**Kick-off: six-inch hand seamer**

Roofers and duct fitters fold and flatten sheet edges where a bench folder can't go. Our dealers want compound-leverage pliers with wide, flat jaws for this work. It is a middle-priced tool: cost matters, but it must outlast the cheap ones. Plan for 20,000 a year.

**Work**
- Jaws six inches wide (150 to 153 mm), for steel sheet up to 0.6 mm and aluminium up to 0.8 mm, singly or as a closed hem.
- Folds up to 25 mm deep. The user sets the depth in quarter-inch steps without a rule, from either end of the jaws.
- A 300 N squeeze near the ends of the grips puts at least 1 kN on the work.
- 100,000 such squeezes without a break.
- A 2 mm seam caught under one end of the jaws at full squeeze must not leave them bent.

**Handling**
- One-handed, often gloved. It opens by itself to at least 8 mm at the front edges, and that function costs the hand no more than 10 N.
- Fully open, no more than 120 mm over the grip ends.
- It stays closed in a pouch with room for 240 mm of length and 105 mm over the grips. The hand that holds it also frees it.
- No more than 1 kg.

**Surroundings**
- Rain, wet gloves, grit, and a drop now and then.
- Wear at the jaws can be taken up on site with ordinary metric spanners.

We are a general hand-tool maker, with forging, presswork, welding, machining, grinding and plastics moulding in house. The usual trade suppliers do castings, sintered parts, wire and tube parts, heat treatment, plating and fasteners.

## Design

### What the hand gives and the sheet needs

The hand gives 300 N near the grip ends, and the work needs 1 kN. The sheet reaches 25 mm into the jaws, so I make the plates 32 mm deep. Their front edges stand 50 mm ahead of the jaw pivot and their middles 34 mm.

Two further cases size the jaws: 100,000 full squeezes, and a 2 mm seam under one end, which twists one jaw against the other.

### Where the leverage comes from

The brief asks for compound leverage, so two handles drive two jaws through four parallel pivots. Squeezing spreads the handles' short front tabs; these carry the jaw tails apart, and the plates close.

With the plates parallel, the hand works 120 mm behind the handle bolt and the tabs 14.0 mm ahead of it. Each link bolt carries 300 × 120 / 14.0 = 2.6 kN. The jaw gives some back: 2.6 × 18.8 / 34 = 1.4 kN at the middle of the plates.

A single pivot is no weaker. Stretched to 240 mm, it puts the hand 175 mm behind the pivot and gives 175 / 34 = 5.1 times, against 4.7 here. But each arm would then run in one piece from plate to grip. The linkage lets the hard, costly jaw end just behind its link bolt, and the rest be sheet steel.

A stronger first stage is possible. A 9 mm tab arm would give about 7.4 times, but the handles would swing some 22° in place of 15°. The grips would open to about 125 mm, over the limit.

### Flat jaws within 1 kg

A plain slab 152 × 32 × 12.3 mm weighs 470 g, so two would use almost the whole mass allowance. Bending is greatest at the middle and rear of the plate. I therefore keep 12.3 mm only there and slope the back to 3.5 mm at the front and ends. That plate weighs about 250 g.

Each gripping face stands 0.75 mm off the pivot's centre line, so the faces are parallel on a 1.5 mm hem. Anything thinner is held at the lips, where the fold line is. Four notches at each end, 6.35 mm apart, mark depths up to 25.4 mm.

Both jaws are the same piece, one turned over. Each has a lobe 4.4 mm thick beside a recess for the other's lobe. The tail is 9.2 mm thick at the eye and widens to 13.4 mm at the rear of the plate, against the twist of a one-ended bite. Behind the lobe, a 1.5 mm round gullet relieves a root that is in tension at every bite.

The jaw is investment cast in 42CrMo4, which hardens in oil. A forging would need draft on the tail's sides and more cutting round the lobe. The wax leaves its die along the bolt axis, and the slopes toward the plate's ends give draft that way. Face, recess, seat and holes are machined; after hardening, the face is ground parallel to the bore. Nickel plating keeps off rain, and baking drives out the hydrogen it brings.

### Handles that are one pressing

A 2 mm C45 channel is light and stiff. Along the grip, bending stress peaks at the first hole, 45 mm behind the handle bolt: 300 N × 75 mm / 150 mm³ = 150 MPa. The tabs straddle the jaw tail with 0.4 mm to spare in all.

One ear is set out by 2.2 mm, a sheet thickness plus 0.2 mm. Two identical handles then interleave when one is turned over, so one set of dies makes all 40,000. Holes are pierced after forming and reamed in line; the handles are then hardened, chromed and baked.

Each grip is two 0.9 mm layers of TPE moulded over the handle: a firm one, then a soft one for wet gloves. TPE doesn't bond to chrome, so the layers join through six 3 mm holes to a lining inside the channel.

### Opening by itself, but not too far

A torsion spring sits round the handle bolt, with one leg in the back of each channel. It has 1.8 mm wire and about 3.3 turns, and is wound 62° when the jaws are shut. That gives about 0.75 Nm, or 6 N at the hand. A 12 mm tube sleeve centres the coil.

Spurs on the jaw tails meet to end the opening. Bare, they would meet at 12° a jaw and let the grips spread to about 145 mm. A small pad on each stops the jaw at 5°: 10 mm at the lips and about 108 mm over the grips.

### Staying shut in the pouch

The link bolts approach each other as the tool opens, so a strut between them holds it closed. A bail over the grip ends would also do, but it lies out of reach of the thumb of the hand that squeezes.

The strut is a 2 mm pressed latch on the lower link bolt. Its cradle takes the upper bolt's head 1.2 mm deep. Shutting the jaws lifts the head 2.2 mm and frees it; the thumb then pushes the latch forward by a bent tab. A wave washer holds it where it is put.

### Pivots that can be adjusted

All four bolts are cold headed, with plain shanks as bearings: 7.88 mm in 8 mm holes and 6.38 mm in 6.5 mm holes. No thread runs in a bearing.

The jaw bolt carries 2.6 + 1.4 = 4.0 kN. Its shank ends 0.8 mm inside the lobes, so its lock nut can take up side play as the lobes wear. The other three nuts tighten on the shoulders of their bolts and leave the handles free.

No nut can take up wear in the jaws' bores, so the jaw bolt is meant to wear before them. It is hardened and tempered only to class 8.8, at most 320 HV against some 400 HV in the jaws, and is sold as a spare.

Lock nuts, two M6 and two M5, and the wave washer are bought.

### Putting it together

1. Mould both grip layers onto each handle.
2. Join the jaws. Run the nut down until the lobes drag, then ease it until they swing freely.
3. In a fixture that holds the handles against the spring, put the spring and sleeve between them; fit the handle bolt and nut.
4. Slide the jaw tails between the tabs.
5. Fit the upper link bolt, then the lower one with latch and washer.
6. Tighten the handle nuts, and oil the pivots.

### Check against the brief

- **Jaw width:** met, 152 mm.
- **Fold depth and steps:** met; 32 mm plates, notches to 25.4 mm at both ends.
- **Sheet thickness:** to be tested by folding.
- **1 kN on the work:** met on a hem of 1.5 mm that bears at mid-plate: 1.4 kN before friction, an estimated 1.28 kN after. Missed on a single sheet or a thinner or narrow hem, which bears at or near the lips: 300 × 120 × 1.35 / 50 = 0.97 kN before friction. The lips should still grip first, so the grips must be 20 mm longer and the plates 30 mm deep, with their rear 2 mm nearer the jaw bolt (234 mm in all, about 115 mm open): 300 × 140 × 1.35 / 46 = 1.23 kN, about 1.11 kN after friction. The jaw bolt's load on a hem then rises from 4.0 to 4.8 kN, so the lobes and gullet need more metal, to be worked out for less stress than now. None of this is in the model yet: it still has the shorter grips, the 32 mm plates and the present lobes and gullet.
- **100,000 squeezes:** to be tested. The gullet is the weak spot, at an estimated 775 MPa, above the casting's fatigue limit. Estimated life is 180,000 squeezes, if the gullet stays round and free of tool marks. Scatter between castings can use up that margin, so the metal added there must lower the stress. Whether the tool outlasts the cheap ones takes the same test on them.
- **2 mm seam under one end:** to be tested. The estimate is 950 MPa against a yield of about 1,250 MPa. A bar or thick plate pinched at one corner would bend the lobes for good.
- **Self-opening:** met, 10 mm and about 6 N.
- **Open grips:** met, about 108 mm.
- **Pouch:** met, 218 mm long and 93 mm over the grips.
- **Closed hold, one-handed release:** met by the geometry, though the latched lips stand 5.7 mm apart; the thumb's effort, bare and gloved, is to be tested.
- **Mass:** met, about 850 g.
- **Rain, grit and drops:** to be tested. The steel is plated, except for the spring and wave washer: these are only blackened and would rust, so they need a zinc-flake coat, which isn't in the model yet. The pivots have no seals and need oil.
- **Wear adjustment:** met for side play, with 10 mm spanners, though the tail beside the bolt's low head leaves an open-ended one only about 1 mm to grip, so the head needs a ring spanner, at most 15 mm wide over the ring and put on with the tool latched, to clear the latch and its thumb tab; missed for wear in the bores, which the nut can't take up. The jaw bolt, sold as a spare, is softer than the bores so that it wears first; a run in grit has to prove this. Whether a new bolt counts as taking up wear is still to be asked of the buyer.
- **Middle price:** not costed; parts, tooling and assembly have to be priced at 20,000 a year before release.

Two more limits follow from the layout. Shut empty, the plates touch only at the lips and stand 1 mm apart at the rear. And 0.03 mm of side play at the lobes lets the plate ends rock by an estimated 0.15 mm either way.

design.py (build123d, millimetres) builds the pieces and their assembly, and ends with product, the parts list, where each made piece names the folder of its shop programs. Its other words: bodies: what moves as one, the first standing still; joins: how the copies of a body hold; joints: a tree, each at 0 in the pose drawn; after: joints that move first; holds_by: the pair that keeps a setting, or hand, or load; flexible: thin and springy; stops: copies that meet at the end of a range; loops: pins that close a linkage; springs: their two ends; order: each copy with the way it comes from, and how far; show: about six seconds of the product at work; stands: false if it is held, hung or bolted down; yearly: how many are made in a year; spec: the ratings, loads, sizes and flows of such a product.

FILE: design.py
"""Six-inch straight-jaw hand seamer: two jaws and two handles in a four-pivot compound linkage."""
from functools import cache
from math import acos, asin, atan, atan2, cos, degrees, hypot, radians, sin, sqrt, tan

from build123d import *


# Jaw: origin on the jaw bolt
JAW_WIDTH, REACH, PLATE_DEPTH = 152, 50, 32
PLATE_REAR = PLATE_DEPTH - REACH
FACE = 0.75  # the gripping face stands off the bolt: the lips grip a single sheet, and the faces lie parallel on a hem
EDGE_THICK, RIDGE_THICK, PLATE_EDGE_R, PLATE_CORNER, ROOF_R, ROOT_R = 3.5, 12.3, 1, 1.5, 0.5, 2.5
NOTCH_PITCH, NOTCH_R, NOTCH_DEEP, NOTCH_LIP, NOTCHES = 6.35, 1.5, 1.5, 0.6, 4
TAIL_THICK, LOBE_THICK, TAIL_EDGE_R = 9.2, 4.4, 0.8  # thicknesses
NECK_FROM, NECK_FLARE, NECK_BLEND = 6, 5, 60  # the tail thickens toward the plate, against the twist of a bite at one end
TAIL_ROOT, TAIL_SLOPE, JAW_LINK, EYE_R = (-23.8, 11.4), 17, (18.8, 17.2), 7
LOBE_R, SEAT_R, SEAT_CORNER, RECESS_R, RECESS_CORNER, THROAT, THROAT_R = 8.8, 9, 2, 12.6, 2, 1.3, 2
SPUR_ANGLE, SPUR_FROM, SPUR_TO, SPUR_R, SPUR_REAR = 12, 12.4, 17.4, 1, (17.8, 10.7, 2.5)
GULLET_R = 1.5  # one round from the lobe's rim into the spur's flank: this root of the lobe is in tension at every bite
GULLET_ANGLE = SPUR_ANGLE + degrees(acos((LOBE_R + 2 * GULLET_R) / SPUR_FROM))
STOP_FROM, STOP_TO, STOP_THICK, STOP_R = 13, 15.5, 4, 0.5  # a pad in the middle of each spur keeps the open grips within one hand
JAW_SHUT, JAW_POSE, JAW_OPEN = -degrees(atan(FACE / REACH)), 2.4, 5  # each jaw's angle when the lips meet, on the latch, and when the pads meet

# Handle: origin on the handle bolt, x along the grip
SHEET, CHANNEL, BACK_R = 2, TAIL_THICK + 0.4, 6.5
HALF = CHANNEL / 2 + SHEET
BACK = [(-24, 34.6), (11.5, 27.6), (55.5, 26.4), (105, 28.7), (146, 28.8)]  # hollow behind the nose, crowned under the hand
HANDLE_LINK, TAB_R, TAB_ROOT_R, EAR_R, EAR_FROM, EAR_TO = (-13, 18), 6.2, 1.1, 10.2, 173, -17
NOSE_X, EAR_X, CROTCH, CHIN, TIP = -7, -8.7, (13, 7.9, 4), (129.5, 17.8, 22), (139.5, 36)
EAR_STEP, RAMP_FROM, RAMP_TO, RAMP_R = SHEET + 0.2, 11.3, 15.8, 2

COAT, INNER_GRIP_FROM, OUTER_GRIP_FROM, GRIP_EDGE_R = 0.9, 30, 37, 0.5
DRAFT, DRAFT_Z = 1, 16  # the walls lean out toward the mouth
CROWN_BARE, CROWN_BARE_TO = 6.4, 127  # the outer coat lines the channel except for its crown, which lies on the mould's core
KEY_D, KEYS = 3, ((45, 16), (75, 17.5), (105, 19.8))  # coat and lining fuse through these holes, since TPE doesn't bond to chrome

# Metric coarse threads: diameter, pitch, across flats, and the ISO 7040 nut's hexagon and whole height
M6, M5 = (6, 1, 10, 5.2, 7), (5, 0.8, 8, 4.7, 6.2)
DENT_D = 0.8  # six dents stake a nut's crown over its nylon ring
PIVOT_HOLE, LINK_HOLE = 8, 6.5  # for stepped shanks, in the ISO 7379 sizes that go with M6 and M5
SHANK_UNDER, HEAD_CHAMFER, RELIEF = 0.12, 0.5, 1.3  # the thread's relief is so many pitches wide, and as many under its diameter
JAW_PLAY, TAKE_UP = 0.03, 0.8  # the lock nut sets the plated jaws' side play and takes up wear: the shank ends so far inside the lobes
HANDLE_PLAY = 0.2  # side play that is left when a nut is tight on its bolt's shoulder

# Latch: origin on its bolt, x toward the jaws, y toward the other link bolt
LATCH_THICK, LATCH_HOLE, LATCH_FRONT, LATCH_REAR, TOE = 2, 6.6, 5.8, -3.5, (3.8, -8.2, 1)
HEEL, WAIST_Y, LATCH_IN, LATCH_SWING = (-12.5, -7.3, 1.2), 6.3, -4.1, 60  # rear edge and heel end the swing
CRADLE_R, CRADLE_FLANK, CATCH, HORN_X, HORN_LONG, HORN_R = 4.65, 35, 1.2, -4.8, 4.5, 0.75  # props the other link bolt's head
THUMB_FROM, THUMB_TO, THUMB_BEND, THUMB_R, THUMB_LONG, THUMB_CORNER = 13, 22.5, 6.8, 3, 4.5, 2  # bent tab
WASHER, WASHER_FREE, WASHER_GAP = (6.7, 12.5, 0.3), 1.3, 0.8  # a light wave washer of one bow under the latch; it presses with about 30 N

# Torsion spring: a coil round the handle bolt; each leg's foot is toed in to bear in the crown of a channel
WIRE, COIL_R, COIL_PITCH, COILS = 1.8, 7.4, 2.2, 3
LEG_ANGLE, LEG_LONG, FOOT_ANGLE, FOOT_R, PRELOAD = 37, 26.5, 25, 4, 53
COIL_WRAP = 360 * COILS + 180 - 2 * LEG_ANGLE
COIL_LONG = COIL_WRAP / 360 * COIL_PITCH
FOOT_LONG = COIL_LONG / 2 / sin(radians(FOOT_ANGLE))
SLEEVE_D, SLEEVE_WALL, SLEEVE_LONG = 12, 1.8, CHANNEL - 0.5  # the coil's arbor, free between the ears

HEIGHT = 46.3  # of the centre line
EAR_Y, LATCH_Y = HALF + EAR_STEP, HALF + WASHER_GAP
# Each bolt: thread, hole, head height, length from head to shoulder, length under the head
BOLTS = {
    "jaw": (M6, PIVOT_HOLE, 2.7, 2 * LOBE_THICK - TAKE_UP, 17),  # a low head, for the latch to pass over
    "handle": (M6, PIVOT_HOLE, 4, 2 * EAR_Y + HANDLE_PLAY, 26.5),
    "link": (M5, LINK_HOLE, 3.5, 2 * HALF + HANDLE_PLAY, 21.5),
    "latch": (M5, LINK_HOLE, 3.5, HALF + LATCH_Y + LATCH_THICK, 24),
}


def polar(r, angle):
    return r * cos(radians(angle)), r * sin(radians(angle))


def linkage(jaw_angle):
    """With each jaw open so far: the link bolt's place from the jaw bolt, and each handle's angle."""
    x, z = polar(hypot(*JAW_LINK), degrees(atan2(JAW_LINK[1], JAW_LINK[0])) - jaw_angle)
    return x, z, degrees(atan2(HANDLE_LINK[1], -HANDLE_LINK[0]) - asin(z / hypot(*HANDLE_LINK)))


LINK_X, LINK_Z, HANDLE_POSE = linkage(JAW_POSE)
JAW_AT = Vector(REACH, 0, HEIGHT)
UPPER_AT, LOWER_AT = JAW_AT + (LINK_X, 0, LINK_Z), JAW_AT + (LINK_X, 0, -LINK_Z)
PIVOT_AT = JAW_AT + (LINK_X + sqrt(hypot(*HANDLE_LINK) ** 2 - LINK_Z**2), 0, 0)


def round_corners(sketch, corners):
    """Fillets the sketch's vertex nearest to each corner that has a radius."""
    for x, y, *radius in corners:
        if any(radius):
            fillet(sketch.vertices().sort_by_distance((x, y, 0))[0], *radius)


def outline(*corners):
    """A face through corners (x, y) or (x, y, radius)."""
    with BuildSketch() as sketch:
        Polygon(*[corner[:2] for corner in corners], align=None)
        round_corners(sketch, corners)
    return sketch.sketch


def tail_side(x):
    """The point of the tail's side at x, seen from above."""
    return x, TAIL_THICK / 2 + max(NECK_FROM - x, 0) * tan(radians(NECK_FLARE))


def jaw_plate(stock):
    """The hip-roofed plate, with depth notches at both ends."""
    half, root, edge, ridge = JAW_WIDTH / 2, PLATE_REAR + ROOT_R + 0.5, FACE + EDGE_THICK, FACE + RIDGE_THICK
    with BuildPart() as plate:
        with BuildSketch() as plan:
            add(outline((-REACH, 0), (root, 0), tail_side(root), (*tail_side(PLATE_REAR), ROOT_R), (PLATE_REAR, half, PLATE_CORNER), (-REACH, half, PLATE_EDGE_R)))
            with Locations(*[(n * NOTCH_PITCH - REACH, half + NOTCH_R - NOTCH_DEEP) for n in range(1, NOTCHES + 1)]):
                Circle(NOTCH_R, mode=Mode.SUBTRACT)
            fillet(plan.vertices().group_by(Axis.Y)[-1].sort_by(Axis.X)[1:-1], NOTCH_LIP)
        extrude(amount=2 * ridge, both=True)
        with BuildSketch(Plane.YZ):  # rises from the end
            Polygon((0, -ridge), (half, -ridge), (half, edge), (0, ridge), align=None)
        extrude(amount=-2 * REACH, mode=Mode.INTERSECT)
        roof = plate.faces().sort_by(lambda face: face.normal_at().Z)[-1]
        fillet(roof.edges().filter_by_position(Axis.Y, half / 2, JAW_WIDTH), ROOF_R)
        with BuildSketch(Plane.XZ):  # and from the front edge
            add(outline((-REACH, FACE - stock), (0, FACE - stock), (0, ridge), (PLATE_REAR, ridge), (-REACH, edge, PLATE_EDGE_R)))
        extrude(amount=JAW_WIDTH, both=True, mode=Mode.INTERSECT)
        mirror(about=Plane.XZ)
    return plate.part


def spot_face(radius, corner):
    """What a round cutter takes away from y = 0 toward +y."""
    return revolve(outline((0, 0), (radius, 0, corner), (radius, TAIL_THICK), (0, TAIL_THICK)), Axis.Y, mode=Mode.PRIVATE)


def jaw_casting(stock):
    """The jaw without its holes and seat; stock lies on the gripping face and in the recess."""
    spur = [polar(LOBE_R + 2 * GULLET_R, GULLET_ANGLE), (*polar(SPUR_FROM, SPUR_ANGLE), SPUR_R), (*polar(SPUR_TO, SPUR_ANGLE), SPUR_R), SPUR_REAR]
    eye_top = Vector(JAW_LINK) + polar(EYE_R, 90 + TAIL_SLOPE)
    with BuildPart() as jaw:
        with BuildSketch(Plane.XZ) as tail:
            Polygon((TAIL_ROOT[0], THROAT), (0, THROAT), (0, 0), *[corner[:2] for corner in spur], JAW_LINK, eye_top, TAIL_ROOT, align=None)
            Circle(LOBE_R)
            with Locations(JAW_LINK):
                Circle(EYE_R)
            with Locations(polar(LOBE_R + GULLET_R, GULLET_ANGLE)):
                Circle(GULLET_R, mode=Mode.SUBTRACT)
            round_corners(tail, [(-LOBE_R, THROAT, THROAT_R), *spur])
        extrude(amount=TAIL_THICK, both=True)
        with BuildSketch():
            add(outline((-REACH, 0), (REACH, 0), tail_side(REACH), (*tail_side(NECK_FROM), NECK_BLEND), tail_side(-REACH)))
            mirror(about=Plane.XZ)
        extrude(amount=REACH, both=True, mode=Mode.INTERSECT)
        sides = jaw.faces().filter_by(lambda face: abs(face.normal_at().Y) > 0.9)
        fillet(jaw.edges().filter_by(lambda edge: sum(edge in face.edges() for face in sides) == 1), TAIL_EDGE_R)
        with BuildSketch(Plane.XZ):  # stop pad
            add(outline((*polar(STOP_FROM, JAW_OPEN), STOP_R), (*polar(STOP_TO, JAW_OPEN), STOP_R), polar(STOP_TO, 2 * SPUR_ANGLE), polar(STOP_FROM, 2 * SPUR_ANGLE)))
        extrude(amount=STOP_THICK / 2, both=True)
        add(Pos(0, -stock, 0) * Rot(180, 0, 0) * spot_face(RECESS_R - stock, RECESS_CORNER), mode=Mode.SUBTRACT)  # recess for the other jaw's lobe
        add(jaw_plate(stock))
    return jaw.part


def make_jaw():
    with BuildPart() as jaw:
        add(jaw_casting(0))
        add(Pos(0, LOBE_THICK, 0) * spot_face(SEAT_R, SEAT_CORNER), mode=Mode.SUBTRACT)  # seat for the bolt head or nut
        with BuildSketch(Plane.XZ):
            Circle(PIVOT_HOLE / 2)
            with Locations(JAW_LINK):
                Circle(LINK_HOLE / 2)
        extrude(amount=TAIL_THICK, both=True, mode=Mode.SUBTRACT)
    return jaw.part


def back_points(grow, count=12):
    """Points along the handle's back, so far outside its outer skin."""
    back = Edge.make_spline([Vector(point) for point in BACK])
    return [back @ (n / count) + (back % (n / count)).rotate(Axis.Z, 90) * grow for n in range(count + 1)]


@cache
def channel_form(grow, lean=0):
    """All that lies inside the handle's outer skin, grown by so much, its walls leaning by so many degrees."""
    back = back_points(grow)
    with BuildPart() as form:
        with BuildSketch(Plane.XZ):
            with BuildLine():
                Spline(*back)
                Polyline(back[0], (back[0].X, -3 * EAR_R), (back[-1].X, -3 * EAR_R), back[-1])
            make_face()
        extrude(amount=HALF + grow, both=True)
        if lean:
            draft(form.faces().filter_by(Axis.Y), Plane.XY.offset(DRAFT_Z), lean)
        fillet(form.edges().filter_by(GeomType.BSPLINE).filter_by_position(Axis.Z, 0, TIP[1]), BACK_R + grow)
    return form.part


def handle_form(grow):
    """The channel's form with the round pad that sets one ear out, open toward the mouth."""
    shift = grow * tan(atan2(EAR_STEP, RAMP_TO - RAMP_FROM) / 2)
    wall, top, rim = HALF + grow, EAR_Y + grow, RAMP_TO + 1
    section = outline((0, 0), (rim, 0), (rim, wall), (RAMP_TO + shift, wall, RAMP_R - grow), (RAMP_FROM + shift, top, RAMP_R + SHEET + grow), (0, top))
    with BuildPart() as form:
        add(channel_form(grow))
        revolve(section, Axis.Y, -180)
        extrude(section + section.mirror(Plane.YZ), amount=2.5 * EAR_R, dir=(0, 0, -1))
    return form.part


@cache
def handle_outline():
    """The handle's trim line, seen along the bolts."""
    x, z = HANDLE_LINK
    corners = [(NOSE_X + 1, TIP[1]), (NOSE_X, z + TAB_R, TAB_ROOT_R), (x, z + TAB_R), (x, z - TAB_R), (EAR_X, z - TAB_R, TAB_ROOT_R),
               polar(EAR_R, EAR_FROM), polar(EAR_R, EAR_TO), CROTCH, CHIN, TIP]
    with BuildSketch() as side:
        add(outline(*corners))
        Circle(EAR_R)
        with Locations(HANDLE_LINK):
            Circle(TAB_R)
    return side.sketch


@cache
def make_handle():
    with BuildPart() as handle:
        add(handle_form(0))
        add(handle_form(-SHEET), mode=Mode.SUBTRACT)
        with BuildSketch(Plane.XZ):
            add(handle_outline())
            Circle(PIVOT_HOLE / 2, mode=Mode.SUBTRACT)
            with Locations(HANDLE_LINK):
                Circle(LINK_HOLE / 2, mode=Mode.SUBTRACT)
            with Locations(*KEYS):
                Circle(KEY_D / 2, mode=Mode.SUBTRACT)
        extrude(amount=2 * HALF, both=True, mode=Mode.INTERSECT)
    return handle.part


@cache
def coated(thick, start):
    """The handle from start to its tip, with a coat so thick outside and round the rim, and a lining."""
    with BuildPart() as body:
        add(channel_form(thick, DRAFT))
        add(channel_form(-SHEET - COAT, DRAFT), mode=Mode.SUBTRACT)
        with BuildSketch(Plane.XZ):
            add(handle_outline())
            offset(amount=thick)
        extrude(amount=2 * HALF, both=True, mode=Mode.INTERSECT)
        split(bisect_by=Plane.YZ.offset(start))
        rim = body.faces().filter_by(lambda face: face.normal_at().Z < 0 and abs(face.normal_at().Y) < 1e-6 and face.bounding_box().size.Y > SHEET)
        fillet(body.edges().filter_by(lambda edge: edge.center().X > start + 1 and sum(edge in face.edges() for face in rim) == 1), thick)
        fillet(body.faces().sort_by(Axis.X)[0].edges(), GRIP_EDGE_R)
    return body.part


@cache
def make_inner_grip():
    """The first coat leaves the channel bare, so that the mould's core holds the handle along its whole length."""
    with BuildPart() as grip:
        add(coated(COAT, INNER_GRIP_FROM))
        add([channel_form(-SHEET), make_handle()], mode=Mode.SUBTRACT)
    return grip.part


def make_outer_grip():
    with BuildPart() as crown:
        with BuildSketch(Plane.XY.offset(DRAFT_Z)):
            Rectangle(CROWN_BARE_TO, CROWN_BARE, align=(Align.MIN, Align.CENTER))
        extrude(amount=DRAFT_Z, taper=DRAFT)
        add(channel_form(-SHEET / 2), mode=Mode.INTERSECT)
    with BuildPart() as grip:
        add(coated(2 * COAT, OUTER_GRIP_FROM))
        add([crown.part, make_inner_grip(), make_handle()], mode=Mode.SUBTRACT)
    return grip.part


def head_profile(flats, high):
    """A bolt head before its hexagon is trimmed, as (radius, z)."""
    return [(flats / sqrt(3), 0), (flats / sqrt(3), high - HEAD_CHAMFER), (0.47 * flats, high), (0, high)]


def make_bolt(kind):
    """A hexagon shoulder bolt: its plain shank is the pivot, and steps down to the thread; origin under the head."""
    (d, pitch, flats, *_), hole, high, shoulder, long = BOLTS[kind]
    point, relief, shank = 0.6 * pitch, RELIEF * pitch, (hole - SHANK_UNDER) / 2
    with BuildPart() as bolt:
        with BuildSketch(Plane.XZ):
            Polygon((0, -long), (d / 2 - point, -long), (d / 2, point - long), (d / 2, -shoulder - relief), ((d - relief) / 2, -shoulder - relief),
                    ((d - relief) / 2, -shoulder), (shank, -shoulder), (shank, 0), *head_profile(flats, high), align=None)
        revolve(axis=Axis.Z)
        with BuildSketch():
            RegularPolygon(flats / 2, 6, major_radius=False)
        extrude(amount=long, both=True, mode=Mode.INTERSECT)
    return bolt.part


def make_nut(thread):
    """A bought lock nut, its crown rolled over a nylon ring."""
    d, _, flats, hexagon, high = thread
    corner, edge, crown, ring = flats / sqrt(3), flats / 16, 0.47 * flats, 0.37 * flats
    with BuildPart() as nut:
        with BuildSketch(Plane.XZ):
            add(outline((d / 2, 0), (flats / 2, 0), (corner, edge), (corner, hexagon - edge), (crown, hexagon), (crown, high, edge),
                        (ring, high), (ring, high - edge), (d / 2, high - edge)))
        revolve(axis=Axis.Z)
        with BuildSketch():
            RegularPolygon(flats / 2, 6, major_radius=False)
        extrude(amount=high, mode=Mode.INTERSECT)
        with Locations((0, 0, high)), PolarLocations(ring, 6):
            Cylinder(DENT_D / 2, DENT_D, mode=Mode.SUBTRACT)
    return nut.part


def make_wave_washer():
    """As fitted: its rim lies on z = 0, its crest at the gap's height."""
    bore, outside, thick = WASHER
    rise = WASHER_GAP - thick
    bow = (outside**2 / 4 + rise**2) / (2 * rise)
    with BuildPart() as washer:
        with BuildSketch(Plane.XZ), Locations((0, rise - bow)):
            Circle(bow + thick)
            Circle(bow, mode=Mode.SUBTRACT)
        extrude(amount=outside, both=True)
        Cylinder(outside / 2, outside, mode=Mode.INTERSECT)
        Hole(bore / 2)
    return washer.part


def make_sleeve():
    with BuildPart() as sleeve:
        Cylinder(SLEEVE_D / 2, SLEEVE_LONG)
        Hole(SLEEVE_D / 2 - SLEEVE_WALL)
    return sleeve.part


def latch_corners(tab_end, tab_corner=0):
    """The latch lying flat, its thumb tab out to x = tab_end: toe, front edge, tab, cradle, rear edge, heel.
    The cradle's front flank is the longer, and leads the head home."""
    tip, vee = 2 * LINK_Z - CRADLE_R + CATCH, 2 * LINK_Z - CRADLE_R / cos(radians(CRADLE_FLANK))
    slope, small = tan(radians(CRADLE_FLANK)), HORN_R
    return [TOE, (LATCH_FRONT, 1, 8),
            (LATCH_FRONT, THUMB_FROM, small), (tab_end, THUMB_FROM, tab_corner), (tab_end, THUMB_TO, tab_corner), (LATCH_FRONT, THUMB_TO, small),
            (LATCH_FRONT, vee + LATCH_FRONT * slope, 1), (0, vee, CRADLE_R), ((vee - tip) / slope, tip, small), (HORN_X, tip, small),
            (LATCH_REAR, tip - HORN_LONG, 4), (LATCH_REAR, WAIST_Y, 4), HEEL]


def make_latch():
    with BuildPart() as latch:
        with BuildSketch():
            add(outline(*latch_corners(THUMB_BEND)))
            Circle(LATCH_HOLE / 2, mode=Mode.SUBTRACT)
        extrude(amount=LATCH_THICK)
        revolve(latch.faces().filter_by(Axis.X).sort_by(Axis.X)[-1], Axis((THUMB_BEND, 0, LATCH_THICK + THUMB_R), (0, -1, 0)), 90)
        extrude(latch.faces().sort_by(Axis.Z)[-1], THUMB_LONG)
        fillet(latch.edges().filter_by(Axis.X).group_by(Axis.Z)[-1], THUMB_CORNER)
    return latch.part


@cache
def spring_path():
    """The wire's centre line: a coil about z, and two legs whose feet end on its middle plane."""
    (x, y), (ahead, inward) = polar(COIL_R, 90 + LEG_ANGLE), polar(FOOT_LONG, FOOT_ANGLE)
    with BuildLine() as path:
        add(Helix(COIL_PITCH, COIL_LONG, COIL_R, mode=Mode.PRIVATE).moved(Location((0, 0, -COIL_LONG / 2), (0, 0, 90 + LEG_ANGLE))))
        for side in (1, -1):
            start = Vector(x, side * y, -side * COIL_LONG / 2)
            knee = start + polar(LEG_LONG, side * LEG_ANGLE)
            FilletPolyline(start, knee, knee + (*polar(ahead, side * LEG_ANGLE), side * inward), radius=FOOT_R)
    return path.wire()


def make_spring():
    with BuildPart() as spring:
        with BuildSketch(Plane(spring_path() @ 0, z_dir=spring_path() % 0)):
            Circle(WIRE / 2)
        sweep(path=spring_path())
    return spring.part


def far(at, y, turn=0):
    """On a bolt's axis, y beyond the middle plane, facing away."""
    return Pos(at + (0, y, 0)) * Rot(-90, 0, turn)


def near(at, y, turn=0):
    """On a bolt's axis, y before the middle plane, facing the front."""
    return Pos(at - (0, y, 0)) * Rot(90, 0, turn)

if __name__ == "__main__":
    jaw, handle, inner_grip, outer_grip = make_jaw(), make_handle(), make_inner_grip(), make_outer_grip()
    pivot_nut, link_nut = make_nut(M6), make_nut(M5)
    sides = (Rot(0, 0, 0), Rot(180, 0, 0))  # upper, lower
    jaws = [Pos(JAW_AT) * side * Rot(0, JAW_POSE, 0) for side in sides]
    handles = [Pos(PIVOT_AT) * side * Rot(0, -HANDLE_POSE, 0) for side in sides]
    assembly = Compound(children=[
        *[place * jaw for place in jaws],  # Jaw
        *[place * handle for place in handles],  # Handle
        *[place * inner_grip for place in handles],  # Inner grip
        *[place * outer_grip for place in handles],  # Outer grip
        far(JAW_AT, LOBE_THICK) * make_bolt("jaw"),  # Jaw bolt-1
        far(PIVOT_AT, EAR_Y + HANDLE_PLAY / 2, 30) * make_bolt("handle"),  # Handle bolt-1
        far(UPPER_AT, HALF + HANDLE_PLAY / 2, 30) * make_bolt("link"),  # Link bolt-1
        far(LOWER_AT, LATCH_Y + LATCH_THICK) * make_bolt("latch"),  # Latch bolt-1
        near(JAW_AT, LOBE_THICK + JAW_PLAY, 30) * pivot_nut,  # Pivot nut-1
        near(PIVOT_AT, EAR_Y + HANDLE_PLAY / 2) * pivot_nut,  # Pivot nut-2
        near(UPPER_AT, HALF + HANDLE_PLAY / 2) * link_nut,  # Link nut-1
        near(LOWER_AT, HALF, 30) * link_nut,  # Link nut-2
        far(LOWER_AT, HALF) * make_wave_washer(),  # Wave washer-1
        far(LOWER_AT, LATCH_Y, 180) * make_latch(),  # Latch-1
        near(PIVOT_AT, 0) * make_spring(),  # Spring-1
        near(PIVOT_AT, 0) * make_sleeve(),  # Sleeve-1
    ])

SHUT, OPEN = (2 * (HANDLE_POSE - linkage(angle)[2]) for angle in (JAW_SHUT, JAW_OPEN))
LOWER_FOOT, UPPER_FOOT = sorted((PIVOT_AT + (tip.X, -tip.Z, tip.Y) for tip in (spring_path() @ 0, spring_path() @ 1)), key=lambda tip: tip.Z)
HAND, BITE = 300, 1200  # newtons on the grips, and on a hem at the middle of the plates
Y = [0, 1, 0]
FAR, NEAR = {"from": Y, "travel": 35}, {"from": [0, -1, 0], "travel": 15}

ABOVE, OVER_BOLT = {"from": [0, 0, 1], "travel": 45}, {**NEAR, "travel": 30}
MOULDED = {"in_place": "poured"}  # injected round the handle, which lies in the mould

product = {
    "name": "Straight-jaw hand seamer, 6 inch",
    "yearly": 20000,
    "pieces": {
        "Jaw": {"folder": "jaw", "material": "alloy steel 42CrMo4", "finish": "nickel"},
        "Handle": {"folder": "handle", "material": "steel C45", "finish": "chrome"},
        "Inner grip": {"folder": "inner_grip", "material": "TPE", "finish": "#d4a500 plastic"},
        "Outer grip": {"folder": "outer_grip", "material": "TPE", "finish": "black rubber"},
        **{f"{kind.title()} bolt": {"folder": f"{kind}_bolt", "material": "bolt steel 23MnB4", "finish": "nickel",
                                    "threads": [{"male": True, "d": d, "pitch": pitch, "from": [0, 0, -long], "to": [0, 0, -shoulder - RELIEF * pitch]}]}
           for kind, ((d, pitch, *_), _, _, shoulder, long) in BOLTS.items()},
        "Latch": {"folder": "latch", "material": "steel C45", "finish": "nickel"},
        "Spring": {"folder": "spring", "material": "spring steel", "finish": "blackened steel"},
        "Sleeve": {"folder": "sleeve", "material": "mild steel S235", "finish": "zinc steel"},
        "Pivot nut": {"bought": "ISO7040 M6", "finish": "nickel"},
        "Link nut": {"bought": "ISO7040 M5", "finish": "nickel"},
        "Wave washer": {"bought": "wave washer {} x {} x {}, {} free".format(*WASHER, WASHER_FREE), "material": "spring steel", "finish": "blackened steel", "flexible": True},
    },
    "bodies": {  # the sleeve, and each bolt with its nut, can turn freely; each is listed with a piece that it runs in
        "lower handle": ["Handle-2", "Inner grip-2", "Outer grip-2", "Latch bolt-1", "Link nut-2", "Wave washer-1"],
        "upper handle": ["Handle-1", "Inner grip-1", "Outer grip-1", "Handle bolt-1", "Pivot nut-2", "Sleeve-1", "Link bolt-1", "Link nut-1"],
        "lower jaw": ["Jaw-2"],
        "upper jaw": ["Jaw-1", "Jaw bolt-1", "Pivot nut-1"],
        "latch": ["Latch-1"],
    },
    "joins": [[f"{coat}-{n}", f"{under}-{n}", "overmould"] for n in (1, 2) for coat, under in (("Inner grip", "Handle"), ("Outer grip", "Inner grip"))],
    "joints": [
        {"name": "squeeze", "type": "hinge", "on": "lower handle", "moves": "upper handle", "at": PIVOT_AT, "axis": Y, "range": [OPEN, SHUT],
         "after": {"latch": LATCH_SWING}, "holds_by": ["Latch-1", "Link bolt-1"]},
        # the next two hinges follow the squeeze
        {"name": "link", "type": "hinge", "on": "lower handle", "moves": "lower jaw", "at": LOWER_AT, "axis": Y,
         "range": [JAW_POSE - JAW_OPEN + OPEN / 2, JAW_POSE - JAW_SHUT + SHUT / 2]},
        {"name": "bite", "type": "hinge", "on": "lower jaw", "moves": "upper jaw", "at": JAW_AT, "axis": Y, "range": [2 * (angle - JAW_POSE) for angle in (JAW_SHUT, JAW_OPEN)]},
        {"name": "latch", "type": "hinge", "on": "lower handle", "moves": "latch", "at": LOWER_AT, "axis": [0, -1, 0], "range": [LATCH_IN, LATCH_SWING],
         "after": {"squeeze": SHUT}, "holds_by": ["Wave washer-1", "Latch-1"]},
    ],
    "loops": [{"between": ["upper jaw", "upper handle"], "at": UPPER_AT, "axis": Y}],
    "stops": [
        {"joint": "squeeze", "at": SHUT, "between": ["Jaw-1", "Jaw-2"]},  # the lips
        {"joint": "squeeze", "at": OPEN, "between": ["Jaw-1", "Jaw-2"]},  # the pads on the spurs
        {"joint": "latch", "at": LATCH_IN, "between": ["Latch-1", "Handle-1"]},  # its rear edge on the offset ear
        {"joint": "latch", "at": LATCH_SWING, "between": ["Latch-1", "Handle-1"]},  # its heel on that ear
    ],
    "springs": [{"copy": "Spring-1", "from": ["lower handle", LOWER_FOOT], "to": ["upper handle", UPPER_FOOT]}],
    "order": [
        *[{"group": name, "steps": [{"put": [f"Handle-{n}"]}, {"put": [f"Inner grip-{n}"], **MOULDED}, {"put": [f"Outer grip-{n}"], **MOULDED}]}
          for n, name in ((1, "upper handle"), (2, "lower handle"))],
        {"group": "jaws", "steps": [{"put": ["Jaw-2"]}, {"put": ["Jaw-1"], **ABOVE}, {"put": ["Jaw bolt-1"], **FAR},
                                    {"put": ["Pivot nut-1"], **NEAR}]},  # run down until the lobes drag, then eased until they swing freely
        {"group": "coil", "steps": [{"put": ["Spring-1"]}, {"put": ["Sleeve-1"], **NEAR}]},
        {"group": "catch", "steps": [{"put": ["Latch bolt-1"]}, {"put": ["Latch-1"], **OVER_BOLT}, {"put": ["Wave washer-1"], **OVER_BOLT}]},
        {"put": ["@lower handle"]},  # from here on a fixture holds the handles against the spring
        {"put": ["@coil"], **ABOVE},
        {"put": ["@upper handle"], **ABOVE},
        {"put": ["Handle bolt-1"], **FAR},
        {"put": ["Pivot nut-2"], **NEAR},
        {"put": ["@jaws"], "from": [-1, 0, 0], "travel": 25},
        {"put": ["Link bolt-1"], **FAR},
        {"put": ["Link nut-1"], **NEAR},  # like every nut on the handles, tight on its bolt's shoulder
        {"put": ["@catch"], **FAR},
        {"put": ["Link nut-2"], **NEAR},
    ],
    "show": [
        {"move": {"squeeze": SHUT}, "seconds": 0.7},
        {"move": {"latch": LATCH_SWING}, "seconds": 0.7},
        {"move": {"squeeze": OPEN}, "seconds": 1},
        {"move": {"squeeze": SHUT}, "seconds": 1},
        {"move": {"squeeze": OPEN}, "seconds": 0.8},
        {"move": {"squeeze": SHUT}, "seconds": 0.8},
        {"move": {"latch": LATCH_IN}, "seconds": 0.6},
        {"move": {"squeeze": 0, "latch": 0}, "seconds": 0.4},
    ],
    "spec": {
        "size": [218, JAW_WIDTH, 2 * HEIGHT],
        "grams": 850,
        "work": [{"drive": "squeeze", "by": "hand", "out": "bite", "travel": 2 * (JAW_OPEN - JAW_SHUT), "newtons": BITE * (REACH - PLATE_DEPTH / 2)}],
        "loads": [{"joint": "squeeze", "newtons": HAND}],
    },
    "stands": False,
}
